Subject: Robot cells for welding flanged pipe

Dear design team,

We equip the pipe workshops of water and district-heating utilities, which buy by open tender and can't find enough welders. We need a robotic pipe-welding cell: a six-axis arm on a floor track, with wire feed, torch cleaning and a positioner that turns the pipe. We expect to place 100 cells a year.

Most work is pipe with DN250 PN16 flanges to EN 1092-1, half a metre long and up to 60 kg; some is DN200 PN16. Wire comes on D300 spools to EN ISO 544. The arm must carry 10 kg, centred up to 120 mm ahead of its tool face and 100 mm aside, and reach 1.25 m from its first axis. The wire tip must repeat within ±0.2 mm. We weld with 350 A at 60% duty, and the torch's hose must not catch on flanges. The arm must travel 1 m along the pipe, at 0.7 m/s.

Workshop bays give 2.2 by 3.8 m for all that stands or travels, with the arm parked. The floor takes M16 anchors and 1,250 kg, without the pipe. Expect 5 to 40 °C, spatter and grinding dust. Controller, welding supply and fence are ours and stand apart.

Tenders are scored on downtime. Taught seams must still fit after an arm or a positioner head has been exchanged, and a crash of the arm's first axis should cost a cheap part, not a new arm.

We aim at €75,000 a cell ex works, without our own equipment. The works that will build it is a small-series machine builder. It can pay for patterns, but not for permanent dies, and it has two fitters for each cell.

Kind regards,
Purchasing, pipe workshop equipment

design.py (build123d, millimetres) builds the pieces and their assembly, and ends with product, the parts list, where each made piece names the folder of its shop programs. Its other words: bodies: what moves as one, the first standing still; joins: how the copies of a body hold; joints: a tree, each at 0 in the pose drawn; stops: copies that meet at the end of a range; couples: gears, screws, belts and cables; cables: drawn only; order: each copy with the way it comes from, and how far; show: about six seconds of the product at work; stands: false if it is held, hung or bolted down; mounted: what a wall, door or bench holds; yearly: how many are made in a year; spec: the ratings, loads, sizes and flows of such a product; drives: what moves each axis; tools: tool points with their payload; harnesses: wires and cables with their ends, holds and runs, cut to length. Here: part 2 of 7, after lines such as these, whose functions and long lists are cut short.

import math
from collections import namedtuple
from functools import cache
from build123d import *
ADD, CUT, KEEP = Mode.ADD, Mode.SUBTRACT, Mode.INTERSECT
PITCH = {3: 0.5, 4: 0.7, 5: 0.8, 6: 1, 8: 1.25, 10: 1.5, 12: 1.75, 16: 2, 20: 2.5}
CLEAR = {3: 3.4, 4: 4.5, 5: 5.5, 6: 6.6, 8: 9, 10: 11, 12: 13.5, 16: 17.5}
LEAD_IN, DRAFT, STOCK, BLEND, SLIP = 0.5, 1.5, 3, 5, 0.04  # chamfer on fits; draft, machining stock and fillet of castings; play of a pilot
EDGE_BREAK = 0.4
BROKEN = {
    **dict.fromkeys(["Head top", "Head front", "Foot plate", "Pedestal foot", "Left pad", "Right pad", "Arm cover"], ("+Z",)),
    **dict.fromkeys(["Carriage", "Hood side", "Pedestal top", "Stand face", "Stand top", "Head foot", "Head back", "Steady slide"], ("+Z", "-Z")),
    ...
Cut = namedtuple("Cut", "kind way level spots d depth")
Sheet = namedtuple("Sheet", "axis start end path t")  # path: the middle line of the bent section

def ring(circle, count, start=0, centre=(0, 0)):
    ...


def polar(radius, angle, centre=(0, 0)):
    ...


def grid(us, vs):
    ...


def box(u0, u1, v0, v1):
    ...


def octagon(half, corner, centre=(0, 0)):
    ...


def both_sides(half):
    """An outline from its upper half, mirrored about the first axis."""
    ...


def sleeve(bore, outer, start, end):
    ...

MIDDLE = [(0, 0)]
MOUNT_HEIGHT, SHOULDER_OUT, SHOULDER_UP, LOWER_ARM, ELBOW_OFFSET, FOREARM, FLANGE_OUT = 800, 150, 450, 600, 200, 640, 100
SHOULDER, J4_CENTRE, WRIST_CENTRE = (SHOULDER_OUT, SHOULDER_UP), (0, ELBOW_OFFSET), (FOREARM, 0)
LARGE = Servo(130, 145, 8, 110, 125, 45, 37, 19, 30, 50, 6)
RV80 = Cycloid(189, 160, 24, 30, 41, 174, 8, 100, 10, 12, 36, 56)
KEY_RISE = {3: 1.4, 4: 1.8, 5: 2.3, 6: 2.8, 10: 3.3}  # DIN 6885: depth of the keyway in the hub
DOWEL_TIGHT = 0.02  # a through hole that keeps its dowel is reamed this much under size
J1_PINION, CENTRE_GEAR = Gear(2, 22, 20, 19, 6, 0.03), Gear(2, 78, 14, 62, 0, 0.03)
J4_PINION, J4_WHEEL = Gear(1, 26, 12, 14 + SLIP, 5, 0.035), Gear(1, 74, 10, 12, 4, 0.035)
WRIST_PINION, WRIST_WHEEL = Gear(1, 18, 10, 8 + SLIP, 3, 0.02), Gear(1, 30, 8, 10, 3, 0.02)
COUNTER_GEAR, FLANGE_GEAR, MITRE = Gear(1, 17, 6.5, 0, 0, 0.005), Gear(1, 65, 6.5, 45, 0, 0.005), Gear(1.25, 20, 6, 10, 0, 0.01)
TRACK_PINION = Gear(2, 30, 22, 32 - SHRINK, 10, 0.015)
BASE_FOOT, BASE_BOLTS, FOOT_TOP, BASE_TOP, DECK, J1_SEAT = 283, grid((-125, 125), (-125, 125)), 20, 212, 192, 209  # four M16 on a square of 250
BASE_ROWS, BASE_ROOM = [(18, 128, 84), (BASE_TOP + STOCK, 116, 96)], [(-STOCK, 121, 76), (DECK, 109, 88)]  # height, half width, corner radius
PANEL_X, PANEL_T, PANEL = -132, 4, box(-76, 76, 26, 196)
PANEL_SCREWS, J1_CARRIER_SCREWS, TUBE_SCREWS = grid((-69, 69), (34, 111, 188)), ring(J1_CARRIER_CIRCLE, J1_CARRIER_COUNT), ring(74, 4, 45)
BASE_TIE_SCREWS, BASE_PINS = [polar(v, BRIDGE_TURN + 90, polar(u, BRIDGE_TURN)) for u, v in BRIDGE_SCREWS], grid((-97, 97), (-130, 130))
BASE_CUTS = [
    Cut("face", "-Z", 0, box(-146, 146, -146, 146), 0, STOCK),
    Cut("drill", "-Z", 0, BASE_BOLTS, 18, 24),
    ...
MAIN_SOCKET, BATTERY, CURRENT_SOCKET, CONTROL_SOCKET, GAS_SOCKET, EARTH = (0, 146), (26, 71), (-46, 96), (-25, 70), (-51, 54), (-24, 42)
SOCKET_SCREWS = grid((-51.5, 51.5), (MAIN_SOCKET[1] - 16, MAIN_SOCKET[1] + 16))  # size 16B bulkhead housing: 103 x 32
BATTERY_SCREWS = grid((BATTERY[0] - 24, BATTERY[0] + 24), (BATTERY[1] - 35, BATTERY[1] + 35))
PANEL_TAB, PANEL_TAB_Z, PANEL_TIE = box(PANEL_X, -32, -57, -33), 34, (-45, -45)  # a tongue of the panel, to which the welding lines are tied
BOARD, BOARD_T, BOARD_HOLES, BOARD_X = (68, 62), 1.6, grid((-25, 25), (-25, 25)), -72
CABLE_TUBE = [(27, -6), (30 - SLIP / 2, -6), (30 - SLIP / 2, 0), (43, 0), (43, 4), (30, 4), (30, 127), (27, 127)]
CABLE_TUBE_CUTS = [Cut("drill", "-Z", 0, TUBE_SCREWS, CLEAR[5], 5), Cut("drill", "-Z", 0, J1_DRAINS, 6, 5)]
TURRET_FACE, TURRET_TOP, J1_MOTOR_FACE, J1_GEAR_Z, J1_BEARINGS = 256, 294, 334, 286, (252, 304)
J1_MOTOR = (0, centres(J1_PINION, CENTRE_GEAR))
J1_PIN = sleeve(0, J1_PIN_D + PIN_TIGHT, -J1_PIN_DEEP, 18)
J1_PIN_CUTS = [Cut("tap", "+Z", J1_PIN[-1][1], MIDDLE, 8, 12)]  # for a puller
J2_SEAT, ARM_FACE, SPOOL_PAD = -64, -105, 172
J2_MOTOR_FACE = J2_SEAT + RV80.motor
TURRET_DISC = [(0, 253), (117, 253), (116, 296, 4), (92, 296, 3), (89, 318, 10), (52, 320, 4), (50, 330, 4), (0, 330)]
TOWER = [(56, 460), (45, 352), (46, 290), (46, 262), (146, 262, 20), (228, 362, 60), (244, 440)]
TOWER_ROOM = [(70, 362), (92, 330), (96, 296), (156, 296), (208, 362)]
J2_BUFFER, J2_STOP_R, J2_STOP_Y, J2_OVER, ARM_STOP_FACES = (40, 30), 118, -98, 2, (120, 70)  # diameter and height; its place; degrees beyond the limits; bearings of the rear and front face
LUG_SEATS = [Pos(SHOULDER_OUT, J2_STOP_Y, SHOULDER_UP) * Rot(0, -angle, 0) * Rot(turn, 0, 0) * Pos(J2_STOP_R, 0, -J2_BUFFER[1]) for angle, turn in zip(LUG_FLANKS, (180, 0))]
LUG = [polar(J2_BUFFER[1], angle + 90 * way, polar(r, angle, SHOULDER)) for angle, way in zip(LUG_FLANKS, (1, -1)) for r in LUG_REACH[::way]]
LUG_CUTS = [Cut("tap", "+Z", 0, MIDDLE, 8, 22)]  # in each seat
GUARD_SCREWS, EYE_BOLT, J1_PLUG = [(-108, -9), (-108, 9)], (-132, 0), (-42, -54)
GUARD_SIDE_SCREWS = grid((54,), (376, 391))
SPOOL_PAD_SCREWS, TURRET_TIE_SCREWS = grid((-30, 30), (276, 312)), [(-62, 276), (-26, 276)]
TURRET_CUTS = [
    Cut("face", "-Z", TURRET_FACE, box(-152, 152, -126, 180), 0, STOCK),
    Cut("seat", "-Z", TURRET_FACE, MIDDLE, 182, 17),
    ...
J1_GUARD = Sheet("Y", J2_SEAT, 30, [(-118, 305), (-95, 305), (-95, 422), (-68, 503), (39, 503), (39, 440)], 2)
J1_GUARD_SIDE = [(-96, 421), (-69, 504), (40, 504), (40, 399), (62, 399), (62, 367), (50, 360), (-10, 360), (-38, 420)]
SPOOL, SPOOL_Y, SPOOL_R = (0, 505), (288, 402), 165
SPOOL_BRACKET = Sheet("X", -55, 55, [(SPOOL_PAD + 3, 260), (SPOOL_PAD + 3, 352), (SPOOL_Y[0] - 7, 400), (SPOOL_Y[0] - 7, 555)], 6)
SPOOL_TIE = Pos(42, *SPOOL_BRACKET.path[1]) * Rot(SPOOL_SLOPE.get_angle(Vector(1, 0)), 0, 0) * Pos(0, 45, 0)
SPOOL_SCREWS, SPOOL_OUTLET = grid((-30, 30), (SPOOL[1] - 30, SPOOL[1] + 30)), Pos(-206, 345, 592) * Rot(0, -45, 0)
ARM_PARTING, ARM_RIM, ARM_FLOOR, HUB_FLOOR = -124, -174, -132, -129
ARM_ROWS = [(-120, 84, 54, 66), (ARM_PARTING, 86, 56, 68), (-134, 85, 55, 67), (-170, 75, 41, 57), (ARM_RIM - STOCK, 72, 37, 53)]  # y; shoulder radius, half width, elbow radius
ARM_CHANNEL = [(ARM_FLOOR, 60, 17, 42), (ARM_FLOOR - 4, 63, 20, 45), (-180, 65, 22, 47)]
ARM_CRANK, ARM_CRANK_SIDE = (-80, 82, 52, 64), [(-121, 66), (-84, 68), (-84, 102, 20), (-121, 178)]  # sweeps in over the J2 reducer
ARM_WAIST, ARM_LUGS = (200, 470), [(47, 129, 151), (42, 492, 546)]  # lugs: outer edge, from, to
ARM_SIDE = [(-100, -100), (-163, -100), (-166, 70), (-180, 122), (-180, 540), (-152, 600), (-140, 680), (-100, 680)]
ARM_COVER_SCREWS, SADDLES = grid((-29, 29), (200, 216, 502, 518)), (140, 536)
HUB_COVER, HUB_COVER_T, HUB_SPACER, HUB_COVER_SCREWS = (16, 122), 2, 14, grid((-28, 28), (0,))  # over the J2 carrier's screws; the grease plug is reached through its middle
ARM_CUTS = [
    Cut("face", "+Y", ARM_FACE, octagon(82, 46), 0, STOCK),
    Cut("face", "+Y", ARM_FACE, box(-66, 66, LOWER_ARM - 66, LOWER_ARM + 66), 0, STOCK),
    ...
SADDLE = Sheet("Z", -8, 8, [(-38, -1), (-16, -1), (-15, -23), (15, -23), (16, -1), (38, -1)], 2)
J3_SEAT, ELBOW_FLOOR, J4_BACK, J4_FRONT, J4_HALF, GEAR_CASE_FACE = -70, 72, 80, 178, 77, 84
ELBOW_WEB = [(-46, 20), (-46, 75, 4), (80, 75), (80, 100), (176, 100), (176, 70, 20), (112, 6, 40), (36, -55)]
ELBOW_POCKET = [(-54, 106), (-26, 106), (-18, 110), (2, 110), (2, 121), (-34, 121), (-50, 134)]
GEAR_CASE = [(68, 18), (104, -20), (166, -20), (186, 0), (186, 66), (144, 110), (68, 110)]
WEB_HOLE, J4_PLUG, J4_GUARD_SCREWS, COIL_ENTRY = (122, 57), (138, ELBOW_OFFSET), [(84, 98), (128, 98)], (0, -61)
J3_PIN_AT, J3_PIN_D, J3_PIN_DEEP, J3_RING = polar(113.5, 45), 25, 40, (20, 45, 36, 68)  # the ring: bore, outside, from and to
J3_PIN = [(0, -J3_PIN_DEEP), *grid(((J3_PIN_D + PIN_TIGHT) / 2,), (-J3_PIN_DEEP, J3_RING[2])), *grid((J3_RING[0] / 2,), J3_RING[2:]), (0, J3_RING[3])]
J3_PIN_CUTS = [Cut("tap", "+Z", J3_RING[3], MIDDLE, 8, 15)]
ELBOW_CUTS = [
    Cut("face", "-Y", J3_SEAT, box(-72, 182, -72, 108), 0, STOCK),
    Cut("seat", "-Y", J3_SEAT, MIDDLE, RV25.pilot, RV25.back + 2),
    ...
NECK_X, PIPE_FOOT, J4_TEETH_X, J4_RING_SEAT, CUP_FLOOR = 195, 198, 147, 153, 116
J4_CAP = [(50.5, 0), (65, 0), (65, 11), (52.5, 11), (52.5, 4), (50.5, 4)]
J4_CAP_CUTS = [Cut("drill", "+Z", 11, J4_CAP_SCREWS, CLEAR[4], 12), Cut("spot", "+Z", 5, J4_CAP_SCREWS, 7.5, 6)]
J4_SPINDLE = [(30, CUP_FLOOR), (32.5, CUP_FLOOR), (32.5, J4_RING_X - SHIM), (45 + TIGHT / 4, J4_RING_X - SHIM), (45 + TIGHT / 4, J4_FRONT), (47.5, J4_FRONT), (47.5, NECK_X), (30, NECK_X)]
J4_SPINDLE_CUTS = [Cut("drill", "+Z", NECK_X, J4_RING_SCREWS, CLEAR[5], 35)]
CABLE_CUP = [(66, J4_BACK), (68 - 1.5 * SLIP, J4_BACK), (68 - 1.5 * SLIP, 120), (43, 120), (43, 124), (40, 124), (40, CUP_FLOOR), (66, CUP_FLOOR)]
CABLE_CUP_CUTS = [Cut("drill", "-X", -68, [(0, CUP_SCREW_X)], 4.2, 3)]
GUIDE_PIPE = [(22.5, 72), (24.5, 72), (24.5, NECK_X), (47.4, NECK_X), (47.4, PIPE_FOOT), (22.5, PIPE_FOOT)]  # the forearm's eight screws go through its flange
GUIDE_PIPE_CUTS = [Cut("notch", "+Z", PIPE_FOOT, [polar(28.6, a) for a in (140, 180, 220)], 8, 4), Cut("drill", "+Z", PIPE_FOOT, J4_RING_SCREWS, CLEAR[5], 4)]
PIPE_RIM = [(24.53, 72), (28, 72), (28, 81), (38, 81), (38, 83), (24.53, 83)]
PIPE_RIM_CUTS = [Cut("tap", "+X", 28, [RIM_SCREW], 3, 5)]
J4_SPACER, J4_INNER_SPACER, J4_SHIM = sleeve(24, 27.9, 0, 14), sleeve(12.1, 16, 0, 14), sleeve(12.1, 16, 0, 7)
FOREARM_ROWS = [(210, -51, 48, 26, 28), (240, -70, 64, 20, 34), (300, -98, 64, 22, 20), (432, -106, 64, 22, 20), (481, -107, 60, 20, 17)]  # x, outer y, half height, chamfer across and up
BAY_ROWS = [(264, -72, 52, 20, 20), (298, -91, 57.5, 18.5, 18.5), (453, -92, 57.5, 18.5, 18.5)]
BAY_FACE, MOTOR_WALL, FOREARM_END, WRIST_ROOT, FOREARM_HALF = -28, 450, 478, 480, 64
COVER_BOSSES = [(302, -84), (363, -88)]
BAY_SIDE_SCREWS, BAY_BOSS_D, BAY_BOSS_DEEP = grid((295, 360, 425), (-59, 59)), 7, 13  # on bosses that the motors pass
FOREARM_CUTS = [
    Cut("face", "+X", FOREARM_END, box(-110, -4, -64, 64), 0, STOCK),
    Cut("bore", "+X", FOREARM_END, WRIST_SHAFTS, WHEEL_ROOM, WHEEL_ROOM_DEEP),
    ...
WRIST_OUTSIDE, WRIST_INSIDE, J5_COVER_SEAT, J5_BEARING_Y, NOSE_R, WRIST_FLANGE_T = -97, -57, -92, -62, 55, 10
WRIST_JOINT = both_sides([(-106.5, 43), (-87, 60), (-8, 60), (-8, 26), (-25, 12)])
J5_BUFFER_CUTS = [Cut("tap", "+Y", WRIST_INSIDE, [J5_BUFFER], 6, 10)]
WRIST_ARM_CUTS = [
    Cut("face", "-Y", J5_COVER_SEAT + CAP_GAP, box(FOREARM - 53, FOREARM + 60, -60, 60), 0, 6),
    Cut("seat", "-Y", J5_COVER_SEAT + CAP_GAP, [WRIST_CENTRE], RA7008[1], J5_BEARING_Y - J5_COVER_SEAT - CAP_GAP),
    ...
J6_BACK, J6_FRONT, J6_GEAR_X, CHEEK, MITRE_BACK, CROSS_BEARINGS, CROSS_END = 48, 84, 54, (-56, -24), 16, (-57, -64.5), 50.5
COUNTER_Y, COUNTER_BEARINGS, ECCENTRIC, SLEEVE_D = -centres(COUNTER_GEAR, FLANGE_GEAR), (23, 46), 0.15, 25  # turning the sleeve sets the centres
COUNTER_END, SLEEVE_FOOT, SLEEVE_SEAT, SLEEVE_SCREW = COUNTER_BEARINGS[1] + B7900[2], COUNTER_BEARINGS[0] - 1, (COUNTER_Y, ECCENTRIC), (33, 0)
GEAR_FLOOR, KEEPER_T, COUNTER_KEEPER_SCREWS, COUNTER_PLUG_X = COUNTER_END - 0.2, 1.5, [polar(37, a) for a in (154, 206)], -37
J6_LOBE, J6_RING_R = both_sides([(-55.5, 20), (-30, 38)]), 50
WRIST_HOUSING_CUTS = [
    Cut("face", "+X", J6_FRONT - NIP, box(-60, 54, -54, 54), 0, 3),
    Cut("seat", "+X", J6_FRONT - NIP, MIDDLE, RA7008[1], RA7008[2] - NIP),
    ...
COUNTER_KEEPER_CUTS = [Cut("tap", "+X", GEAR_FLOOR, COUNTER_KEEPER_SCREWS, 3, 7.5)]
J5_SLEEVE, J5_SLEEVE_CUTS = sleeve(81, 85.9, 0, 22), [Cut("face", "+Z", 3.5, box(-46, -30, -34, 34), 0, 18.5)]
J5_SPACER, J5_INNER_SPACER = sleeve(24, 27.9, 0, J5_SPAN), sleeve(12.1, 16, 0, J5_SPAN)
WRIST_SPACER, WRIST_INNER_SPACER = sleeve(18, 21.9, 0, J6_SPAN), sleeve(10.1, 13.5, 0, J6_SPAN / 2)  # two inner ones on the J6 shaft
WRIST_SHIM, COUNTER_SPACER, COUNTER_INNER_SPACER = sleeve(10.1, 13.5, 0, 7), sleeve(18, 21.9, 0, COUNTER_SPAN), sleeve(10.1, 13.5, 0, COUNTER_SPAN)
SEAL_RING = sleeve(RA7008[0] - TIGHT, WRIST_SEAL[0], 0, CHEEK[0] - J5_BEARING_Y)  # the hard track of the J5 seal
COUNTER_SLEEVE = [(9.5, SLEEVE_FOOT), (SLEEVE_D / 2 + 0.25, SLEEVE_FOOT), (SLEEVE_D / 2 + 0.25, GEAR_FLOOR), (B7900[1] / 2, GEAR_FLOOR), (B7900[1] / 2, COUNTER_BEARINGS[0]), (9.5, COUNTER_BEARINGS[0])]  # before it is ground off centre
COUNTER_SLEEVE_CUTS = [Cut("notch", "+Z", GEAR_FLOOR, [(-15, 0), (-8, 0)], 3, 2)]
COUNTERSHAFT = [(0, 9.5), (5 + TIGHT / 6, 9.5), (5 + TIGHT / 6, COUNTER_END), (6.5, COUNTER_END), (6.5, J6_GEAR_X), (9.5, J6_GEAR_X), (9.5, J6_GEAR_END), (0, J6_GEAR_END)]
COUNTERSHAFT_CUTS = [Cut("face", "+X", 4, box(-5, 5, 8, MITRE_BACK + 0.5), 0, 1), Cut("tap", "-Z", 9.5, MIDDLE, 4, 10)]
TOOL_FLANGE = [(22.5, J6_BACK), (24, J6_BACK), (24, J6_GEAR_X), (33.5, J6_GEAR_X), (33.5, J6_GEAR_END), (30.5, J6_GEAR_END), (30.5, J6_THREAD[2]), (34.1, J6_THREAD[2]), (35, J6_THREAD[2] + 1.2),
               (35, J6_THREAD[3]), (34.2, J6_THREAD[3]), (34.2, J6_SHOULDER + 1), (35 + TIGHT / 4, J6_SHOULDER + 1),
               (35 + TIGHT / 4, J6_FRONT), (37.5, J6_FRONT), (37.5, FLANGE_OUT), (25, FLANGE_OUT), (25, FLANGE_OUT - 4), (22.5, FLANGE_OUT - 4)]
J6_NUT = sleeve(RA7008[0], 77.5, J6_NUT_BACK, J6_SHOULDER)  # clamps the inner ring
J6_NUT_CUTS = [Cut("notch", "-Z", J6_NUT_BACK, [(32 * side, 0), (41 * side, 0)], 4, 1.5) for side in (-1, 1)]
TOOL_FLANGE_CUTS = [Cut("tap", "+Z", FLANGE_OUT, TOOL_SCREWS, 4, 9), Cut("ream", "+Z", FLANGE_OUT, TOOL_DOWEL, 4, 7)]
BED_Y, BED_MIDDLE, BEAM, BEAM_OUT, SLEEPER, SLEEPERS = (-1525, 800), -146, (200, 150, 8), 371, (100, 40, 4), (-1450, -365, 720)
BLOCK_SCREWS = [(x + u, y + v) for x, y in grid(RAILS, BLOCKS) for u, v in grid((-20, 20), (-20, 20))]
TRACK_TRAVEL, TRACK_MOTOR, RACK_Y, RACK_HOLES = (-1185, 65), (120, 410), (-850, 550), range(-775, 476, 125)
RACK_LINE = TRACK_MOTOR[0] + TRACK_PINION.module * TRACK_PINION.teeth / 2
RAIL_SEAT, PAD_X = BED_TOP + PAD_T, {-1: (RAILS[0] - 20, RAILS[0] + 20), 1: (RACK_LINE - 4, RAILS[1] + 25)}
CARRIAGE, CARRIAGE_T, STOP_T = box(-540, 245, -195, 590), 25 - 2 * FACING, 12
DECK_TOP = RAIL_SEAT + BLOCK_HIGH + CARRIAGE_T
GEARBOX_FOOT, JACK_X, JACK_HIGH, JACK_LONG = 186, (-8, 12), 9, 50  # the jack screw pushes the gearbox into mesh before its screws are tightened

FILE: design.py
JACK_SCREWS = grid((sum(JACK_X) / 2,), (TRACK_MOTOR[1] - 19, TRACK_MOTOR[1] + 19))
JACK_CUTS = [Cut("drill", "+Z", 20, JACK_SCREWS, CLEAR[8], 21), Cut("tap", "-X", JACK_X[0], [(TRACK_MOTOR[1], JACK_HIGH)], 8, 23)]
PEDESTAL_BOLTS, GEARBOX_SCREWS, GEARBOX_HIGH = grid((-140, 140), (-135, 135)), ring(165, 4, 0, TRACK_MOTOR), 140
# Pedestal, stand and headstock are welded with STOCK on their seats, then faced and reamed; two dowels locate each joint, so that taught seams outlast an exchange
PEDESTAL_FOOT, PEDESTAL_TOP, PEDESTAL_T, PEDESTAL_DOWELS, BASE_DOWELS = box(-172, 172, -175, 175), box(-160, 160, -160, 160), 25 - STOCK, [(-140, -80), (140, 80)], BASE_PINS[::3]
PEDESTAL_WINDOW = (box(-78, 78, -78, 78), 12)  # the bridge's post and its lines go down through it
HOOD_X, HOOD_Y, HOOD_TOP = (-22, 204), (245, 555), 720
HOOD = Sheet("X", HOOD_X[0] + 2, HOOD_X[1] - 2, [(HOOD_Y[0] - 25, DECK_TOP + 1), (HOOD_Y[0], DECK_TOP + 1), (HOOD_Y[0], HOOD_TOP), (HOOD_Y[1], HOOD_TOP), (HOOD_Y[1], HOOD_TOP - 30)], 2)
HOOD_BACK = Sheet("X", HOOD.start, HOOD.end, [(HOOD_Y[1], HOOD_TOP - 30), (HOOD_Y[1], DECK_TOP + 1), (HOOD_Y[1] + 25, DECK_TOP + 1)], 2)
HOOD_SCREWS = grid((0, 150), (HOOD_Y[0] - 15, HOOD_Y[1] + 15))
JUNCTION, JUNCTION_TOP = (-280, 420), 365
JUNCTION_STAND = Sheet("X", JUNCTION[0] - 100, JUNCTION[0] + 100, [(300, DECK_TOP + 1.5), (335, DECK_TOP + 1.5), (335, JUNCTION_TOP - 1.5), (505, JUNCTION_TOP - 1.5), (505, DECK_TOP + 1.5), (540, DECK_TOP + 1.5)], 3)
JUNCTION_FEET, JUNCTION_SCREWS = grid((JUNCTION[0] - 75, JUNCTION[0] + 75), (312, 528)), grid((JUNCTION[0] - 70, JUNCTION[0] + 70), (JUNCTION[1],))
JUNCTION_GLANDS = grid([JUNCTION[0] + x for x in (-60, -20, 20, 60)], (JUNCTION_TOP + 90,))
SUPPLY_X, RISER_Z = -230, 520
SUPPLY_SADDLES, SUPPLY_WINDOW, WINDOW_HALF = grid((SUPPLY_X,), (10, -535)), (SUPPLY_X, 130), (45, 100)  # on the carriage, in the trough
# The chain's lower run lies in a trough on the floor between two sleepers. That gives it a radius of 95: 7.8 diameters of its thickest line, at the inside.
SUPPLY_TRAY = Sheet("Y", SLEEPERS[1] - 30, SLEEPERS[2] + 50, [(SUPPLY_X + x, SLEEPER[1] + z) for x, z in ((-115, 40), (-115, 1.5), (115, 1.5), (115, 40))], 3)
CHAIN_TROUGH = Sheet("Y", SLEEPERS[0] + SLEEPER[0] / 2, SLEEPERS[1] - SLEEPER[0] / 2, [(x, z - SLEEPER[1]) for x, z in SUPPLY_TRAY.path], SUPPLY_TRAY.t)
SUPPLY_SADDLE = Sheet("Y", -20, 20, [(-48, 1), (-26, 1), (-22, 42), (22, 42), (26, 1), (48, 1)], 2)
SUPPLY_SCREWS = [grid((x - 38, x + 38), (y,)) for x, y in SUPPLY_SADDLES]
CHAIN, CHAIN_PITCH, CHAIN_ENDS, CHAIN_BEND = (160, 48), 60, (-30, -625), -690  # outer width and height; moving and fixed end, and centre of the bend
CHAIN_Z = (DECK_TOP - CARRIAGE_T - CHAIN[1] / 2, CHAIN_TROUGH.t + 0.5 + CHAIN[1] / 2)
CHAIN_R = (CHAIN_Z[0] - CHAIN_Z[1]) / 2
CHAIN_SCREWS = [grid((SUPPLY_X - 96, SUPPLY_X + 96), (y - 20,)) for y in CHAIN_ENDS]
TROUGH_STUDS = SUPPLY_SCREWS[1] + CHAIN_SCREWS[1]  # self-clinching M6, flush underneath
PINION_GUARD = Sheet("X", 0, RACK_LINE - 5, [(TRACK_MOTOR[1] + y, RAIL_SEAT + z) for y, z in ((-84, 41), (-60, 41), (-60, -4), (60, -4), (60, 41), (84, 41))], 2)
PINION_GUARD_SCREWS = grid((20, 95), (TRACK_MOTOR[1] - 73, TRACK_MOTOR[1] + 73))
ANCHORS, ANCHOR_SLEEVE, BED_EARTH = (BED_MIDDLE - 515, BED_MIDDLE + 515), sleeve(19, 39, SLEEPER[2], SLEEPER[1] - SLEEPER[2] - 0.3), (-300, 110)  # M16 floor anchors
CARRIAGE_CUTS = [
    Cut("tap", "-Z", 0, SUPPLY_SCREWS[0] + CHAIN_SCREWS[0] + PINION_GUARD_SCREWS, 6, 12),
    Cut("tap", "+Z", CARRIAGE_T, JACK_SCREWS, 8, 17.5),
    Cut("drill", "+Z", CARRIAGE_T, BLOCK_SCREWS, CLEAR[8], CARRIAGE_T + 1),
    Cut("tap", "+Z", CARRIAGE_T, PEDESTAL_BOLTS, 16, CARRIAGE_T + 4),
    Cut("ream", "+Z", CARRIAGE_T, PEDESTAL_DOWELS, 10 - DOWEL_TIGHT, CARRIAGE_T + 1),
    Cut("tap", "+Z", CARRIAGE_T, GEARBOX_SCREWS, 10, CARRIAGE_T + 3),
    Cut("tap", "+Z", CARRIAGE_T, HOOD_SCREWS + JUNCTION_FEET, 6, 12),
]
COLUMN, PLATE_T, POST_Y, OUTRIGGER_Z, SHELF_TOP, OUTRIGGER = (180, 180, 10), 20, -675, 700, 1080, (60, 60, 4)
OUTRIGGER_SCREWS, CLEANER_SCREWS = grid((-52, 52), (OUTRIGGER_Z - 42, OUTRIGGER_Z + 42)), grid((-84, 84), (-735, -645))
NAME_PLATE, NAME_PLATE_SCREWS = box(-68, 68, 450, 570), grid((-60, 60), (458, 562))
COLUMN_CUTS = [Cut("tap", "-Y", -COLUMN[1] / 2, OUTRIGGER_SCREWS, 10, 13), Cut("tap", "-X", -COLUMN[0] / 2, grid((-38, 38), (RISER_Z,)), 6, 12), Cut("tap", "+X", COLUMN[0] / 2, NAME_PLATE_SCREWS, 3, 8)]
PEDESTAL_FOOT_CUTS = [Cut("face", "-Z", 0, PEDESTAL_FOOT, 0, STOCK), Cut("ream", "-Z", 0, PEDESTAL_DOWELS, 10, PEDESTAL_T + 1), Cut("drill", "-Z", 0, PEDESTAL_BOLTS, 18, PEDESTAL_T + 1)]
PEDESTAL_TOP_CUTS = [Cut("face", "+Z", PEDESTAL_T, PEDESTAL_TOP, 0, STOCK), Cut("ream", "+Z", PEDESTAL_T, BASE_DOWELS, 8 - DOWEL_TIGHT, PEDESTAL_T + 1), Cut("tap", "+Z", PEDESTAL_T, BASE_BOLTS, 16, PEDESTAL_T + 4)]
CLIPS = [((POST_Y + 18, z), 90) for z in (900, 760)] + [((y, OUTRIGGER_Z - 18), 0) for y in (-500, -200)]  # screw and turn of the hose clips on post and arm
CLIP_CUTS = [Cut("tap", "+X", OUTRIGGER[0] / 2, [spot], 4, 6) for spot, turn in CLIPS]
BRACE, BRACE_RUN = (50, 50, 3), 240
CLEANER_X, CLEANER_Y, CLEANER_TOP, VALVE_COVER, REAMER = (-72, 68), (-748, -630), 1420, 114, (-20, -680)
GAUGE, BOTTLE, SETTING_PIN, CLEANER_INLETS = (-6, 1327), (-120, -705), (45, -650), grid((-714, -667), (1123,))
SILENCER, SILENCER_SEAT, CLAMP_HOSE = (CLEANER_X[1] + 24, 1379), CLEANER_Y[0] + 24, grid(REAMER[1:], (1406, 1370))
CUP_SCREWS, CUTTER_SCREWS, CLAMP_SCREWS, REAMER_SCREWS = grid((-734, -676), (1335,)), grid((14, 40), (1356,)), grid((-52, -40), (1400,)), grid((-30, -10), (1356,))

# ---------------------------------------------------------------- positioner, about its own middle line
POSITIONER_X, SPINDLE_Z, CHUCK_TURN = 892, 968, 118
TABLE_TOP, STAND_Y, STAND_HALF, STAND_TOP, HEAD_TOP = 160, (1020, 1300), 177, 531, 1170
TABLE = Sheet("Y", -300, 1380, [(-245, 0), (-245, TABLE_TOP - 4), (245, TABLE_TOP - 4), (245, 0)], 8)
TABLE_SIDE, BED_FEET, BED_FOOT_T, FRAME_EARTH = TABLE.path[-1][0] + TABLE.t / 2, (-200, 1280), 15, (100, 1230)
BRUSH_Y, BRUSH_Z, RETURN_Z, CHUCK_HUB = 870, 790, 745, 135  # the return of the welding current
BRUSH_SCREWS = grid((-34, 34), (BRUSH_Z - 18, BRUSH_Z + 18))
STAND_SCREWS, STAND_DOWELS = grid((-198, 198), (STAND_Y[0] + 20, STAND_Y[1] - 20)), grid((-198, 198), (sum(STAND_Y) / 2,))
STAND_PLATE, STAND_PLATE_T = box(-215, 215, STAND_Y[0] - 25, STAND_Y[1] + 25), 20 - STOCK
HEAD_FLOOR = STAND_TOP + 2 * STAND_PLATE_T
STAND_TOP_CUTS = [Cut("face", "+Z", STAND_PLATE_T, STAND_PLATE, 0, STOCK), Cut("ream", "+Z", STAND_PLATE_T, STAND_DOWELS, 10 - DOWEL_TIGHT, STAND_PLATE_T + 1), Cut("tap", "+Z", STAND_PLATE_T, STAND_SCREWS, 12, STAND_PLATE_T + 4)]
SOLE_CUTS = [Cut("face", "-Z", 0, STAND_PLATE, 0, STOCK), Cut("ream", "-Z", 0, STAND_DOWELS, 10, STAND_PLATE_T + 1), Cut("drill", "-Z", 0, STAND_SCREWS, CLEAR[12], STAND_PLATE_T + 1)]  # of the stand and of the headstock
MOUNT_PILOT, MOUNT_RING, MOUNT_RING_T = 238, (184, 270), 12  # the reducer's mount sits in the recess of a ring that is welded to the front wall
MOUNT_SEAT = STAND_Y[0] - MOUNT_RING_T + STOCK
MOUNT_SCREWS, CHUCK_SCREWS, HEAD_LID_SCREWS = ring(216, 6), ring(230, 6), grid((-150, 150), (HEAD_FLOOR + 150, HEAD_TOP - 40))
MOUNT_RING_CUTS = [Cut("seat", "+Z", MOUNT_RING_T, MIDDLE, MOUNT_PILOT, STOCK), Cut("tap", "+Z", MOUNT_RING_T - STOCK, MOUNT_SCREWS, 10, MOUNT_RING_T)]
HEAD_FRONT_CUTS = [Cut("tap", "+Z", PLATE_T, [(x, z + SPINDLE_Z) for x, z in MOUNT_SCREWS], 10, PLATE_T + 3), Cut("tap", "+Z", PLATE_T, BRUSH_SCREWS, 6, 12)]
FOOT_PLATE_CUTS = [Cut("tap", "+Z", STAND_PLATE_T, [FRAME_EARTH], 6, STAND_PLATE_T + 2)]
HEAD_BACK_CUTS = [Cut("tap", "+Z", 8, HEAD_LID_SCREWS, 6, 10)]
REDUCER_MOUNT = [(55, -RV80.motor), (MOUNT_PILOT / 2 - SLIP, -RV80.motor), (MOUNT_PILOT / 2 - SLIP, -42), (96, -42), (96, 0), (80, 0), (80, -RV80.back - 2), (55, -RV80.back - 2)]
REDUCER_MOUNT_CUTS = [Cut("tap", "+Z", 0, ring(RV80.circle, 16), 8, 19), Cut("drill", "-Z", -RV80.motor, MOUNT_SCREWS, CLEAR[10], 15), Cut("tap", "-Z", -RV80.motor, ring(LARGE.circle, 4, 45), 8, 16)]
MOUNT_PLUGS = [("+Y", 94, (0, -29)), ("-Y", -94, (0, -29))]  # grease outlet and inlet
MOUNT_PLUG_CUTS = [Cut(kind, way, level, [spot], d, depth) for way, level, spot in MOUNT_PLUGS for kind, d, depth in (("spot", 16, 3), ("tap", 10, 18))]
CHUCK_BORE, CHUCK_PLATE_T, CHUCK_SPIGOT = 140, 15, 20
CHUCK_PLATE = [(23, 0), (130, 0), (130, CHUCK_PLATE_T), ((CHUCK_BORE - SLIP) / 2, CHUCK_PLATE_T), ((CHUCK_BORE - SLIP) / 2, CHUCK_SPIGOT), (23.5, CHUCK_SPIGOT), (23.5, 12), (23, 12)]
CHUCK_PLATE_CUTS = [Cut("drill", "-Z", 0, ring(RV80.out_circle, RV80.out_count) + CHUCK_SCREWS, CLEAR[10], CHUCK_SPIGOT + 1)]
JAW_TRAVEL, JAW_LEAD, JAW_SCREW_Z = 20, 4, -32
HEAD_GLANDS, HEAD_PORT = grid((1205, 1255), (HEAD_FLOOR + 40,)) + [(1230, HEAD_FLOOR + 90)], (sum(STAND_Y) / 2, HEAD_FLOOR + 95)  # in the right wall; a spare cable entry in the left
CHUCK_FACE, PIPE_END, JAW_LONG, SEAM = 752, 262, 24, 30
PIPE_D, PIPE_BORE, PIPE_FLANGE, PIPE_CIRCLE = 273, 257, (405, 30), 355  # EN 1092-1 DN250 PN16
GUIDE_X, GUIDE_Y, GUIDE_HOLES, STEADY_Y, SLIDE_Z = (-190, 190), (-280, 980), range(-250, 951, 300), 510, TABLE_TOP + 60
# A bent plate locks the steady's slide to the bed, so that it can't roll away under a pipe that is being loaded
STEADY_LOCK = Sheet("X", -140, 140, [(STEADY_Y - 165, TABLE_TOP + 2), (STEADY_Y - 123, TABLE_TOP + 2), (STEADY_Y - 123, SLIDE_Z + 14), (STEADY_Y - 80, SLIDE_Z + 14)], 4)
LOCK_FOOT, LOCK_TOP = grid((-122, 122), (STEADY_Y - 148,)), grid((-122, 122), (STEADY_Y - 98,))  # screws into the bed and into the slide, clear of the lift plate
SLIDE_CUTS = [Cut("tap", "+Z", 12, LOCK_TOP, 8, 13)]
TABLE_CUTS = [Cut("drill", "+Z", TABLE_TOP, STAND_SCREWS, CLEAR[12], 10), Cut("ream", "+Z", TABLE_TOP, STAND_DOWELS, 10 - DOWEL_TIGHT, 10), Cut("tap", "+Z", TABLE_TOP, grid((-212, 212), GUIDE_HOLES), 6, 10), Cut("tap", "+Z", TABLE_TOP, LOCK_FOOT, 8, 13)]
BLOCK_ROWS = [STEADY_Y + y for y in (-100, -50, 50, 100)]
SLIDE_SCREWS, LIFT_SCREWS = grid((-215, -165, 165, 215), BLOCK_ROWS), grid((-50, 50), (STEADY_Y - 50, STEADY_Y + 50))
# The post swivels on a sleeve, which is screwed up the rod until the rollers meet the pipe (35 down to 32 up: DN300 to DN200) and locked by its nut; a set screw keeps the cradle square.
# A relieving regulator gives the piston 0.8 bar: whatever the setting, or an oval pipe, it lifts 630 N at most, which post and pipe nearly weigh
LIFT_TOP, LIFT_CAP, LIFT_STROKE, LIFT_PORT_Y, LIFT_PORTS = 316, 298, 40, STEADY_Y + 80, grid((0,), (250, 298))
ROD_THREAD, REGULATOR_END = (405, 510), LIFT_PORT_Y + 40  # M20, from and to
STEADY_POST, POST_FOOT, POST_SPIGOT, COLLAR_T = sleeve(0, 55, 0, 295), 465, (30, 45), 15
POST_SCREW = (0, POST_SPIGOT[1] / 2)
SETTING_SLEEVE = [(0, -COLLAR_T), (25, -COLLAR_T), (25, 0), *grid((POST_SPIGOT[0] / 2 - SLIP,), (0, POST_SPIGOT[1])), (0, POST_SPIGOT[1])]
SETTING_SLEEVE_CUTS = [Cut("tap", "-Z", -COLLAR_T, MIDDLE, 20, COLLAR_T + POST_SPIGOT[1] + 5), *[Cut("drill", way, level, [(0, -COLLAR_T / 2)], 6, 8) for way, level in (("+X", 25), ("-X", -25))]]  # for a hook spanner
STEADY_POST_CUTS = [Cut("drill", "-Z", 0, MIDDLE, 22, 84), Cut("drill", "-Z", 0, MIDDLE, POST_SPIGOT[0], POST_SPIGOT[1] + 2), Cut("tap", "+Y", STEADY_POST[1][0], [POST_SCREW], 8, 18)]
ROLLER_D = 32
ROLLERS = [polar((PIPE_D + ROLLER_D) / 2, a, (0, SPINDLE_Z)) for a in (250, 290)]
CRADLE_CUTS = [Cut("tap", "+Z", 15, ROLLERS, 12, 19)]


# ================================================================ features
def point(axis, level, spot):
    u, v = spot[:2]
    return Vector({"X": (level, u, v), "Y": (u, level, v), "Z": (u, v, level)}[axis[-1]])


def toward(way):
    return point(way, -1 if way[0] == "-" else 1, (0, 0))


def plane(axis, level, spot=(0, 0)):
    flat = {"X": Plane.YZ, "Y": Plane.XZ, "Z": Plane.XY}[axis[-1]]
    return Plane(point(axis, level, spot), flat.x_dir, flat.z_dir)


def facing(way, level, spot=(0, 0), turn=0):
    """The place of a round piece whose z points that way."""
    return Plane(point(way, level, spot), plane(way, 0).x_dir, toward(way)).location * Rot(0, 0, turn)


def joined(on, stops):
    """A sketch of points and three-point arcs, joined in turn by lines."""
    edges = []
    for stop, following in zip(stops, stops[1:] + stops[:1]):
        if len(stop) > 1:
            edges.append(Edge.make_three_point_arc(*stop))
        edges.append(Edge.make_line(stop[-1], following[0]))
    return on * Face(Wire(edges))


def outline(on, corners, radius=0):
    """A sketch through corners (u, v) or (u, v, radius)."""
    stops = []
    for before, corner, after in zip(corners[-1:] + corners[:-1], corners, corners[1:] + corners[:1]):
        at, r = Vector(*corner[:2]), corner[2] if len(corner) > 2 else radius
        a, b = (Vector(*before[:2]) - at).normalized(), (Vector(*after[:2]) - at).normalized()
        half = math.radians(a.get_angle(b)) / 2
        stops.append([at + a * (r / math.tan(half)), at + (a + b).normalized() * (r / math.sin(half) - r), at + b * (r / math.tan(half))] if r else [at])
    return joined(on, stops)


def circles(on, spots, d):
    with BuildSketch(on) as sketch:
        with Locations(*spots):
            Circle(d / 2)
    return sketch.sketch


def pad(axis, start, end, corners, radius=0, mode=ADD, taper=0):
    extrude(outline(plane(axis, start), corners, radius), abs(end - start), dir=point(axis, end - start, (0, 0)).normalized(), taper=taper, mode=mode)


def rod(axis, start, end, d, spots=MIDDLE, mode=ADD, taper=0):
    extrude(circles(plane(axis, start), spots, d), abs(end - start), dir=point(axis, end - start, (0, 0)).normalized(), taper=taper, mode=mode)


def spin(section, axis="Z", spot=(0, 0), mode=ADD):
    """Revolves a section of (radius, place along the axis) corners."""
    origin, along, across = point(axis, 0, spot), toward(axis), plane(axis, 0).x_dir
    revolve(outline(Plane(origin, across, across.cross(along)), section), Axis(origin, along), mode=mode)


def chamfered(section, gear=None):
    """A turned section (anticlockwise), with a lead-in on each outer edge that has room for one; the tips of a gear stay square."""
    corners = []
    for before, corner, after in zip(section[-1:] + section[:-1], section, section[1:] + section[:1]):
        at = Vector(*corner)
        a, b = Vector(*before) - at, Vector(*after) - at
        size = LEAD_IN if min(a.length, b.length) > 2 else 0.3
        outer = corner[0] not in (0, gear and gear.module * (gear.teeth / 2 + 1)) and b.cross(a).Z > 0 and abs(a.dot(b)) < 1e-6 and min(a.length, b.length) > 1
        corners += [tuple(at + w.normalized() * size)[:2] for w in (a, b)] if outer else [corner]
    return corners


def drilled_depth(cut):
    """The drill's diameter, and how deep its full diameter goes."""
    if cut.kind == "tap":
        return round(cut.d - PITCH[cut.d] + 0.001, 1), cut.depth + 2 * PITCH[cut.d]
    return (round(cut.d - 0.2, 1), cut.depth + 1) if cut.kind == "ream" else (cut.d, cut.depth)


@cache
def hole_form(kind, d, depth):
    """The room that a round feature takes, under z = 0, or above it for a spot."""
    with BuildPart() as form:
        if kind in ("drill", "tap", "ream"):
            core, deep = drilled_depth(Cut(kind, "+Z", 0, MIDDLE, d, depth))
            spin([(0, 0), (0, -deep - 0.3 * core), (core / 2, -deep)] + [(core / 2, -depth), (d / 2, -depth)] * (kind != "drill") + [(d / 2, 0)])
        elif kind == "seat":
            spin([(0, 0), (0, -depth), (d / 2, -depth), (d / 2, -LEAD_IN), (d / 2 + LEAD_IN, 0)])
        elif kind == "chamfer":
            spin([(0, 0), (0, -depth), (d / 2 + LEAD_IN - depth, -depth), (d / 2 + LEAD_IN, 0)])
        elif kind == "boss":
            spin([(d / 2 - LEAD_IN, 0), (d / 2, -LEAD_IN), (d / 2, -depth), (d / 2 + 12, -depth), (d / 2 + 12, 0)])
        elif kind == "groove":
            spin(sleeve(*d, -depth, 0))
        else:
            rod("Z", 0, depth if kind == "spot" else -depth, d)
    return form.solid()


def machine(cuts, frame=Location()):
    """Takes machined faces, seats and holes off the part being built. A face or spot clears what stands above its level."""
    rooms = []
    for cut in cuts:
        on, out = plane(cut.way, cut.level), toward(cut.way)
        if cut.kind == "face":
            rooms.append(Solid.extrude(outline(on, cut.spots), out * (cut.depth + 0.5)))
        elif cut.kind in ("pocket", "notch", "slot"):
            rooms.append(Solid.extrude((outline if cut.kind == "pocket" else slot)(on, cut.spots, cut.d), out * -cut.depth))
        else:
            rooms += [facing(cut.way, cut.level, spot) * hole_form(cut.kind, cut.d, cut.depth) for spot in cut.spots]
    if rooms:
        add([frame * room for room in rooms], mode=CUT)


def slot(on, spots, width):
    """A straight slot between two spots, or a curved one through three."""
    with BuildSketch(on) as sketch:
        if len(spots) == 2:
            SlotCenterPoint((Vector(*spots[0]) + Vector(*spots[1])) / 2, spots[1], width)
        else:
            SlotArc(Edge.make_three_point_arc(*spots), width)
    return sketch.sketch.face()


def cut_edges(part, way):
    """The square edges round the outermost faces and the largest face on one side, and round their windows; screw holes and the start of a bend are left out."""
    out = toward(way)
    flats = part.faces().filter_by(plane(way, 0)).filter_by(lambda face: face.normal_at().dot(out) > 0)
    faces = dict.fromkeys([*flats.group_by(Axis((0, 0, 0), out))[-1], flats.sort_by(SortBy.AREA)[-1]])
    edges = [edge for face in faces for wire in face.wires() if wire.length > 60 for edge in wire.edges()]
    return [edge for edge in edges if any(face.normal_at(edge @ 0.5).dot(out) < 0.5 for face in part.faces() if edge in face.edges())]


def break_edges(piece, sides):
    if sides:
        chamfer(list(dict.fromkeys(edge for way in sides for edge in cut_edges(piece.part, way))), EDGE_BREAK)


def bend_radius(t):
    return t if t < 5 else 1.5 * t


def fold(sheet):
    """A bent section of one thickness, extruded along its bends."""
    sides = []
    for side in (1, -1):
        corners = []
        for k, corner in enumerate(sheet.path):
            at = Vector(*corner)
            legs = [(Vector(*b) - Vector(*a)).normalized() for a, b in zip(sheet.path, sheet.path[1:])][max(k - 1, 0):k + 1]
            left = [Vector(-leg.Y, leg.X) for leg in (legs[0], legs[-1])]
            shifted = at + (left[0] + left[1]) * (side * sheet.t / 2 / (1 + left[0].dot(left[1])))
            outside = legs[0].cross(legs[-1]).Z * side < 0
            corners.append((shifted.X, shifted.Y, (bend_radius(sheet.t) + sheet.t * outside) * (len(legs) - 1)))
        sides.append(corners[::side])
    pad(sheet.axis, sheet.start, sheet.end, sides[0] + sides[1])


def half_tooth(gear, r):
    """Half the angle that an involute tooth of 20 degrees takes at a radius."""
    pitch = gear.module * gear.teeth / 2
    base = pitch * math.cos(math.radians(20))
    involute = lambda r: math.tan(math.acos(base / r)) - math.acos(base / r)
    return 90 / gear.teeth + math.degrees(involute(pitch) - involute(max(r, base)) - gear.backlash / 2 / pitch)


def teeth(on, gear, over=0):
    """An involute wheel of 20 degrees, with a tooth on +x."""
    pitch = gear.module * gear.teeth / 2
    base, tip, root = pitch * math.cos(math.radians(20)), pitch + gear.module + over, pitch - 1.25 * gear.module
    foot = max(base, root)
    flank = [(foot, (foot + tip) / 2, tip)] if foot == root else [(root,), (foot, (foot + tip) / 2, tip)]
    tooth = [(-1, radii) for radii in flank] + [(1, radii[::-1]) for radii in flank[::-1]]
    return joined(on, [[polar(r, 360 * k / gear.teeth + side * half_tooth(gear, r)) for r in radii] for k in range(gear.teeth) for side, radii in tooth])

def cut_teeth(gear, level):
    """Takes the gaps out of a turned blank."""
    rim = Wire.make_circle(gear.module * (gear.teeth / 2 + 2), plane("Z", level - 0.5))
    extrude(Face(rim, [teeth(plane("Z", level - 0.5), gear, 0.1).outer_wire()]), gear.width + 1, dir=(0, 0, 1), mode=CUT)


def keyway_reach(bore, key):
    return bore / 2 + KEY_RISE[key]


def tube(axis, start, end, section, centre=(0, 0)):
    w, h, wall = section
    u, v = centre
    pad(axis, start, end, box(u - w / 2, u + w / 2, v - h / 2, v + h / 2), 2 * wall)
    pad(axis, start, end, box(u - w / 2 + wall, u + w / 2 - wall, v - h / 2 + wall, v + h / 2 - wall), wall, CUT)


def turned(section, cuts=()):
    with BuildPart() as piece:
        spin(chamfered(section))
        machine(cuts)
    return piece.part


def plate(corners, t, radius=0, holes=(), windows=(), cuts=(), broken=()):
    """A flat plate on z = 0. holes: (diameter, spots); windows: (corners, radius); broken: the sides whose edges are broken."""
    with BuildPart() as piece:
        pad("Z", 0, t, corners, radius)
        for d, spots in holes:
            rod("Z", 0, t, d, spots, CUT)
        for window in windows:
            pad("Z", 0, t, *window, CUT)
        break_edges(piece, broken)
        machine(cuts)
    return piece.part


def gear_blank(gear):
    return sleeve(gear.bore, gear.module * (gear.teeth + 2), 0, gear.width)


def spur_gear(gear):
    r, w = gear.bore / 2, gear.width
    with BuildPart() as piece:
        extrude(teeth(Plane.XY, gear), w, dir=(0, 0, 1))
        spin([(0, 0), (r + LEAD_IN, 0), (r, LEAD_IN), (r, w - LEAD_IN), (r + LEAD_IN, w), (0, w)], mode=CUT)
        pad("Z", 0, w, box(0, keyway_reach(gear.bore, gear.key), -gear.key / 2, gear.key / 2), mode=CUT)
    return piece.part


def finished(casting, cuts):
    with BuildPart() as piece:
        add(casting)
        machine(cuts)
    return piece.part


# ================================================================ the arm's castings
def base_casting():
    with BuildPart() as base:
        pad("Z", -STOCK, FOOT_TOP + 2, octagon(BASE_FOOT / 2 + 0.5, 6), 4, taper=DRAFT)
        loft([outline(plane("Z", z), box(-half, half, -half, half), r) for z, half, r in BASE_ROWS])
        fillet(base.edges(Select.NEW), BLEND)
        pad("Z", 18, BASE_TOP + STOCK, box(PANEL_X - 7, -60, -86, 86), 10, taper=DRAFT)
        fillet(base.edges(Select.NEW), BLEND)
        loft([outline(plane("Z", z), box(-half, half, -half, half), r) for z, half, r in BASE_ROOM], mode=CUT)
        rod("Z", DECK - 1, BASE_TOP + STOCK, 52, mode=CUT)
        pad("X", -145, -90, box(-58, 58, 36, 174), 12, CUT)
    return base.part


def make_base():
    return finished(base_casting(), BASE_CUTS)


def turret_casting():
    with BuildPart() as turret:
        pad("Y", J2_SEAT + 1, 44, TOWER)
        pad("Y", J2_STOP_Y - J2_BUFFER[0] / 2, J2_SEAT + 2, LUG, 3)
        fillet(turret.edges(Select.NEW), 3)
        pad("X", 40, 250, [(-12, 470), (-12, 378), (44, 296), (50, 296), (50, 470)], mode=CUT)
        pad("Y", J2_SEAT + 17, 50, TOWER_ROOM, 8, CUT)
        spin([(0, J2_SEAT - STOCK), (96, J2_SEAT - STOCK), (96, -30, 20), (84, J2_MOTOR_FACE + STOCK), (0, J2_MOTOR_FACE + STOCK)], "Y", SHOULDER)
        pad("Y", J2_SEAT + 2, J2_SEAT + 48, LUG, 3)
        pad("Y", J2_SEAT - STOCK, J2_SEAT + 18, box(45, 64, 368, 400), 5)
        spin(TURRET_DISC)
        pad("Z", TURRET_FACE - STOCK, J1_MOTOR_FACE + STOCK, box(-69, 69, 32, SPOOL_PAD + 4), 14, taper=DRAFT)
        fillet(turret.edges(Select.NEW), 3)
        pad("Z", TURRET_FACE - STOCK, 306, box(-149, -80, -17, 17), 8, taper=DRAFT)
        pad("Z", TURRET_FACE - STOCK, 290, box(-74, -14, -122, -80), 5, taper=DRAFT)
        fillet(turret.edges(Select.NEW), 2)
        pad("Z", TURRET_FACE - STOCK, 278, box(100, 147, -36, 36), 12, taper=DRAFT)
        pad("Z", 290, 312, [(88, -52, 0), (148, -52, 0), (148, 28), (88, 28, 0)], 14, taper=DRAFT)
        rod("Z", 306, 323, 20, [J1_PLUG], taper=2 * DRAFT)
        fillet(turret.edges(Select.NEW), 3)
        spin([(0, 250), (87, 250), (87, 272), (84, 275), (83, 304, 2), (50, 304), (48, 301), (29, 301), (29, 340), (0, 340)], mode=CUT)  # gear room
        rod("Z", 276, 340, 48, [J1_MOTOR], CUT)
        spin([(0, -70), (76, -70), (76, -35, 3), (51, -35), (51, 0), (0, 0)], "Y", SHOULDER, CUT)
    return turret.part


def make_turret():
    with BuildPart() as turret:
        add(turret_casting())
        machine(TURRET_CUTS)
        for seat in LUG_SEATS:
            machine(LUG_CUTS, seat)
    return turret.part


def arm_outline(y, shoulder, half, elbow):
    with BuildSketch(plane("Y", y)) as sketch:
        with BuildLine():
            flank = FilletPolyline((shoulder, 0), (shoulder, 36), (half, ARM_WAIST[0]), (half, ARM_WAIST[1]), (elbow, LOWER_ARM - 28), (elbow, LOWER_ARM), radius=150)
            mirror(flank, Plane.YZ)
            ThreePointArc((-shoulder, 0), (0, -shoulder), (shoulder, 0))
            ThreePointArc((elbow, LOWER_ARM), (0, LOWER_ARM + elbow), (-elbow, LOWER_ARM))
        make_face()
    return sketch.sketch


def lower_arm_casting():
    with BuildPart() as crank:
        loft([arm_outline(*row) for row in (ARM_ROWS[0], ARM_CRANK)], ruled=True)
        pad("X", -100, 100, ARM_CRANK_SIDE, mode=KEEP)
        for face in ARM_STOP_FACES:
            pad("Y", ARM_ROWS[0][0], J2_STOP_Y + J2_BUFFER[0] / 2, [polar(r, face + a) for r, a in box(90, 136, *sorted((math.copysign(1, face - 90), math.copysign(9, 90 - face))))], 3, taper=DRAFT)
        rear, front = ARM_STOP_FACES
        pad("Y", ARM_ROWS[0][0], -70, [polar(60, front), (*polar(144, front), 4), (100, 150), (100, 220), polar(250, rear), polar(60, rear)], mode=KEEP, taper=DRAFT)
        spin([(0, -125), (98, -125), (101, -75), (0, -75)], "Y", mode=CUT)
    with BuildPart() as arm:
        loft([arm_outline(*row) for row in ARM_ROWS], ruled=True)
        pad("X", -100, 100, ARM_SIDE, mode=KEEP)
        add(crank.part)
        for z, r in ((0, 80), (LOWER_ARM, 62)):
            spin([(0, -122), (r + 1, -122), (r - 5, ARM_FACE + STOCK), (0, ARM_FACE + STOCK)], "Y", (0, z))
        fillet(arm.edges(Select.NEW), BLEND)
        loft([arm_outline(*row) for row in ARM_CHANNEL], ruled=True, mode=CUT)
        for side, (out, low, high) in grid((-1, 1), ARM_LUGS):
            pad("Y", ARM_FLOOR + 1, ARM_RIM - STOCK, box(*sorted((19 * side, out * side)), low, high), 3, taper=DRAFT)
    return arm.part


def make_lower_arm():
    return finished(lower_arm_casting(), ARM_CUTS)


def j4_section(x, half):
    """Eight-sided, with a ridge of draft on the parting."""
    flat = 0.45 * half
    right = [(0, -half - 1, 0), (flat, -half), (half, -flat), (half, flat), (flat, half)]
    return outline(plane("X", x, J4_CENTRE), right + [(-u, -v, *r) for u, v, *r in right], 10)


def elbow_casting():
    with BuildPart() as elbow:
        loft([j4_section(x, half) for x, half in ((J4_BACK - STOCK, J4_HALF), (148, J4_HALF), (J4_FRONT + STOCK, 67))], ruled=True)
        pad("X", J4_BACK + 1, J4_FRONT - 1, [(-68, GEAR_CASE_FACE + 2), (48, GEAR_CASE_FACE + 2), (52, 150), (-56, 150), (-68, 112)], 3)
        pad("Y", J3_SEAT - STOCK, -50, ELBOW_WEB)
        pad("Y", J3_SEAT - STOCK, STOCK, [(-46, 20), (-46, ELBOW_FLOOR + STOCK, 4), (J4_BACK + 1, ELBOW_FLOOR + STOCK), (J4_BACK + 1, 48), (40, 20)])
        fillet(elbow.edges(Select.NEW), BLEND)
        pad("Y", -60, -26, box(70, 100, 70, 92), 6)
        fillet(elbow.edges(Select.NEW), 3)
        spin([(0, J3_SEAT - STOCK), (68, J3_SEAT - STOCK), (68, -38, 20), (58, -20, 20), (58, STOCK), (0, STOCK)], "Y")
        fillet(elbow.edges(Select.NEW), BLEND)
        pad("Z", GEAR_CASE_FACE - STOCK, 112, [(x, y + STOCK * (y > 100)) for x, y in GEAR_CASE], 5)
        fillet(elbow.edges(Select.NEW), 3)
        rod("Y", J3_SEAT - STOCK, -25, 44, [J3_PIN_AT])
        spin([(0, 70), (64, 70), (64, 117), (60, 117), (60, 155), (47, 155), (47, 190), (0, 190)], "X", J4_CENTRE, CUT)  # gear room
        spin([(0, -80), (53, -80), (53, -46, 3), (36, -46), (36, 10), (0, 10)], "Y", mode=CUT)
        rod("Y", -80, -45, 40, [WEB_HOLE], CUT)
        fillet(elbow.edges(Select.NEW), BLEND)
        pad("X", J4_BACK - 2 * STOCK, J4_FRONT - 12, ELBOW_POCKET, 4, CUT)
    return elbow.part


def make_elbow():
    return finished(elbow_casting(), ELBOW_CUTS)


def forearm_section(x, outer, half, across, up, inner=-8):
    return outline(plane("X", x), both_sides([(inner, half, 0), (outer + across, half), (outer + 1, half - up), (outer, 0, 0)]), 12)


def forearm_casting():
    with BuildPart() as arm:
        loft([forearm_section(*row) for row in FOREARM_ROWS], ruled=True)
        for side in (-1, 1):
            rod("Z", 36 * side, FOREARM_HALF * side, 18, COVER_BOSSES, taper=DRAFT)
        pad("Z", -70, 70, [(226, 0), (243, BAY_FACE + STOCK), (467, BAY_FACE + STOCK), (467, 0)], mode=CUT)
        spin([(0, NECK_X - 2 - STOCK), (52, NECK_X - 2 - STOCK), (53, 238, 4), (0, 238)], "X")
        loft([forearm_section(*row, inner=0) for row in BAY_ROWS], ruled=True, mode=CUT)
        rod("Y", BAY_FACE - BAY_BOSS_DEEP, BAY_FACE + STOCK, BAY_BOSS_D, BAY_SIDE_SCREWS)
        pad("X", MOTOR_WALL - STOCK, 454, both_sides([(BAY_FACE - 4, 48), (-69, 48), (-80, 37), (-80, 31), (-85, 31)]))
        spin([(0, 180), (30, 180), (30, 214), (27, 244), (25, 250), (25, 490), (0, 490)], "X", mode=CUT)
        pad("Z", -20, 20, [(204, -10), (204, -29), (266, -68), (266, -10)], mode=CUT)  # way of the motor cables
    return arm.part


def make_forearm():
    return finished(forearm_casting(), FOREARM_CUTS)


def wrist_side(y, inset):
    with BuildSketch(plane("Y", y)) as sketch:
        with BuildLine():
            r = NOSE_R - inset
            Polyline((FOREARM, r), (WRIST_ROOT, 47 - inset), (WRIST_ROOT, inset - 47), (FOREARM, -r))
            ThreePointArc((FOREARM, -r), (FOREARM + r, 0), (FOREARM, r))
        make_face()
    return sketch.sketch


def wrist_arm_casting():
    with BuildPart() as arm:
        loft([wrist_side(y, inset) for y, inset in ((WRIST_OUTSIDE, 5), (J5_COVER_SEAT, 0), (WRIST_INSIDE - 5, 0), (WRIST_INSIDE, 4))], ruled=True)
        for z in (-46, 30):
            pad("Z", z, z + 16, [(WRIST_ROOT, -66), (540, -66), (528, -18, 8), (WRIST_ROOT, -9)])
        pad("X", WRIST_ROOT - 2, WRIST_ROOT + WRIST_FLANGE_T, WRIST_JOINT, 4)
        rod("Y", WRIST_OUTSIDE, WRIST_INSIDE, 78, [WRIST_CENTRE], CUT)
    return arm.part


def make_wrist_arm():
    return finished(wrist_arm_casting(), WRIST_ARM_CUTS + J5_BUFFER_CUTS)


def wrist_housing_casting():
    with BuildPart() as housing:
        spin([(0, J6_BACK), (J6_RING_R - 7, J6_BACK), (J6_RING_R, J6_BACK + 10, 6), (J6_RING_R, J6_FRONT + 2), (0, J6_FRONT + 2)], "X")
        pad("X", 0, J6_FRONT + 2, both_sides([(CHEEK[0] + 0.5, 22), (-34, 38), (CHEEK[1], 38)]), 3)
        fillet(housing.edges(Select.NEW), BLEND)
        spin([(0, -72), (39, -72), (39, CHEEK[1] - 8, 6), (33, CHEEK[1]), (0, CHEEK[1])], "Y")
        spin([(0, J6_BACK), (23, J6_BACK), (23, 57), (28, 57), (28, 90), (0, 90)], "X", mode=CUT)
    return housing.part


def make_wrist_housing():
    return finished(wrist_housing_casting(), WRIST_HOUSING_CUTS + COUNTER_KEEPER_CUTS)


# ================================================================ turned pieces and gears
def make_cable_tube():
    return turned(CABLE_TUBE, CABLE_TUBE_CUTS)


def make_j1_stop_pin():
    return turned(J1_PIN, J1_PIN_CUTS)


def make_j3_stop_pin():
    return turned(J3_PIN, J3_PIN_CUTS)


def make_j1_pinion():
    return spur_gear(J1_PINION)


def make_track_pinion():
    return spur_gear(TRACK_PINION)


def make_j4_pinion():
    return spur_gear(J4_PINION)


def make_j4_wheel():
    return spur_gear(J4_WHEEL)


def make_wrist_pinion():
    return spur_gear(WRIST_PINION)


def make_wrist_wheel():
    return spur_gear(WRIST_WHEEL)


def make_j4_cap():
    return turned(J4_CAP, J4_CAP_CUTS)


def make_j4_spindle():
    return turned(J4_SPINDLE, J4_SPINDLE_CUTS)


def make_cable_cup():
    return turned(CABLE_CUP, CABLE_CUP_CUTS)


def make_guide_pipe():
    return turned(GUIDE_PIPE, GUIDE_PIPE_CUTS)


def make_pipe_rim():
    return turned(PIPE_RIM, PIPE_RIM_CUTS)


def make_j4_spacer():
    return turned(J4_SPACER)


def make_j4_inner_spacer():
    return turned(J4_INNER_SPACER)


def make_wrist_inner_spacer():
    return turned(WRIST_INNER_SPACER)


def make_anchor_sleeve():
    return turned(ANCHOR_SLEEVE)


def make_j4_shim():
    return turned(J4_SHIM)


def make_wrist_spacer():
    return turned(WRIST_SPACER)


def make_wrist_shim():
    return turned(WRIST_SHIM)


def make_counter_spacer():
    return turned(COUNTER_SPACER)


def make_counter_inner_spacer():
    return turned(COUNTER_INNER_SPACER)


def make_counter_sleeve():
    with BuildPart() as eccentric:
        spin(chamfered(COUNTER_SLEEVE))
        machine(COUNTER_SLEEVE_CUTS)
        rod("Z", SLEEVE_FOOT, GEAR_FLOOR, SLEEVE_D - SLIP / 4, [(0, ECCENTRIC)], KEEP)
    return eccentric.part


def make_j5_spacer():
    return turned(J5_SPACER)


def make_j5_inner_spacer():
    return turned(J5_INNER_SPACER)


def make_seal_ring():
    return turned(SEAL_RING)


def make_j6_nut():
    return turned(J6_NUT, J6_NUT_CUTS)


def make_j5_sleeve():
    return turned(J5_SLEEVE, J5_SLEEVE_CUTS)


def make_countershaft():
    with BuildPart() as shaft:
        spin(chamfered(COUNTERSHAFT, COUNTER_GEAR))
        cut_teeth(COUNTER_GEAR, J6_GEAR_X)
        machine(COUNTERSHAFT_CUTS)
    return shaft.part


def make_tool_flange():
    with BuildPart() as flange:
        spin(chamfered(TOOL_FLANGE, FLANGE_GEAR))
        cut_teeth(FLANGE_GEAR, J6_GEAR_X)
        machine(TOOL_FLANGE_CUTS)
    return flange.part


def make_reducer_mount():
    return turned(REDUCER_MOUNT, REDUCER_MOUNT_CUTS + MOUNT_PLUG_CUTS)


def make_setting_sleeve():
    return turned(SETTING_SLEEVE, SETTING_SLEEVE_CUTS)


def make_steady_post():
    with BuildPart() as post:
        spin(STEADY_POST)
        machine(STEADY_POST_CUTS)
    return post.part


# ================================================================ covers, guards and brackets of the arm
def around(centre, half_u, half_v):
    return box(centre[0] - half_u, centre[0] + half_u, centre[1] - half_v, centre[1] + half_v)


PANEL_CUTS = [Cut("tap", "+Z", PANEL_T, SOCKET_SCREWS + BATTERY_SCREWS, 4, 6)]


def make_connector_panel(cuts=PANEL_CUTS):
    holes = [(CLEAR[6], PANEL_SCREWS + [EARTH]), (20.4, [CURRENT_SOCKET]), (17.4, [CONTROL_SOCKET]), (10.4, [GAS_SOCKET])]
    return plate(PANEL, PANEL_T, 5, holes, [(around(MAIN_SOCKET, 43, 18), 2), (around(BATTERY, 29.5, 29.5), 2)], cuts)


def make_panel_tab():
    x, y = PANEL_TIE
    return plate(PANEL_TAB, PANEL_T, windows=[(around((x, y + side), 4, 2), 1) for side in (-6, 6)])


def make_encoder_board():
    return plate(around((0, 0), BOARD[0] / 2, BOARD[1] / 2), BOARD_T, holes=[(3.2, BOARD_HOLES)])


def make_j1_guard():
    with BuildPart() as guard:
        fold(J1_GUARD)
        rod("Z", 302, 308, CLEAR[6], GUARD_SCREWS, CUT)
        pad("X", -120, -50, box(J2_SEAT - 2, -30, 300, 400), mode=CUT)
        for z in (387, 403):
            pad("X", -97, -93, around((18, z), 4, 1.5), 1, CUT)
    return guard.part


def make_j1_guard_side():
    return plate(J1_GUARD_SIDE, J1_GUARD.t, 4, [(CLEAR[6], GUARD_SIDE_SCREWS)])


def make_spool_bracket():
    with BuildPart() as bracket:
        fold(SPOOL_BRACKET)
        rod("Y", SPOOL_PAD - 1, SPOOL_Y[0], CLEAR[8], SPOOL_PAD_SCREWS + SPOOL_SCREWS, CUT)
        add([SPOOL_TIE * Pos(0, y, 5) * hole_form("bore", 8, 10) for y in (-10, 10)], mode=CUT)
    return bracket.part


def make_arm_cover(broken=BROKEN["Arm cover"]):
    ties = [(around((x, z), 1.5, 4), 1) for x, z in grid((-14, 14), (165, 480))]
    return plate(box(-38, 38, 126, 548), 2, 6, [(CLEAR[6], ARM_COVER_SCREWS + grid((-29, 29), SADDLES))], ties, broken=broken)


def make_hub_cover():
    with BuildPart() as cover:
        spin(sleeve(*HUB_COVER, 0, HUB_COVER_T))
        rod("Z", 0, HUB_COVER_T, CLEAR[6], HUB_COVER_SCREWS, CUT)
    return cover.part


def make_cable_saddle():
    with BuildPart() as saddle:
        fold(SADDLE)
        rod("Y", 1, -3, CLEAR[6], grid((-29, 29), (0,)), CUT)
    return saddle.part
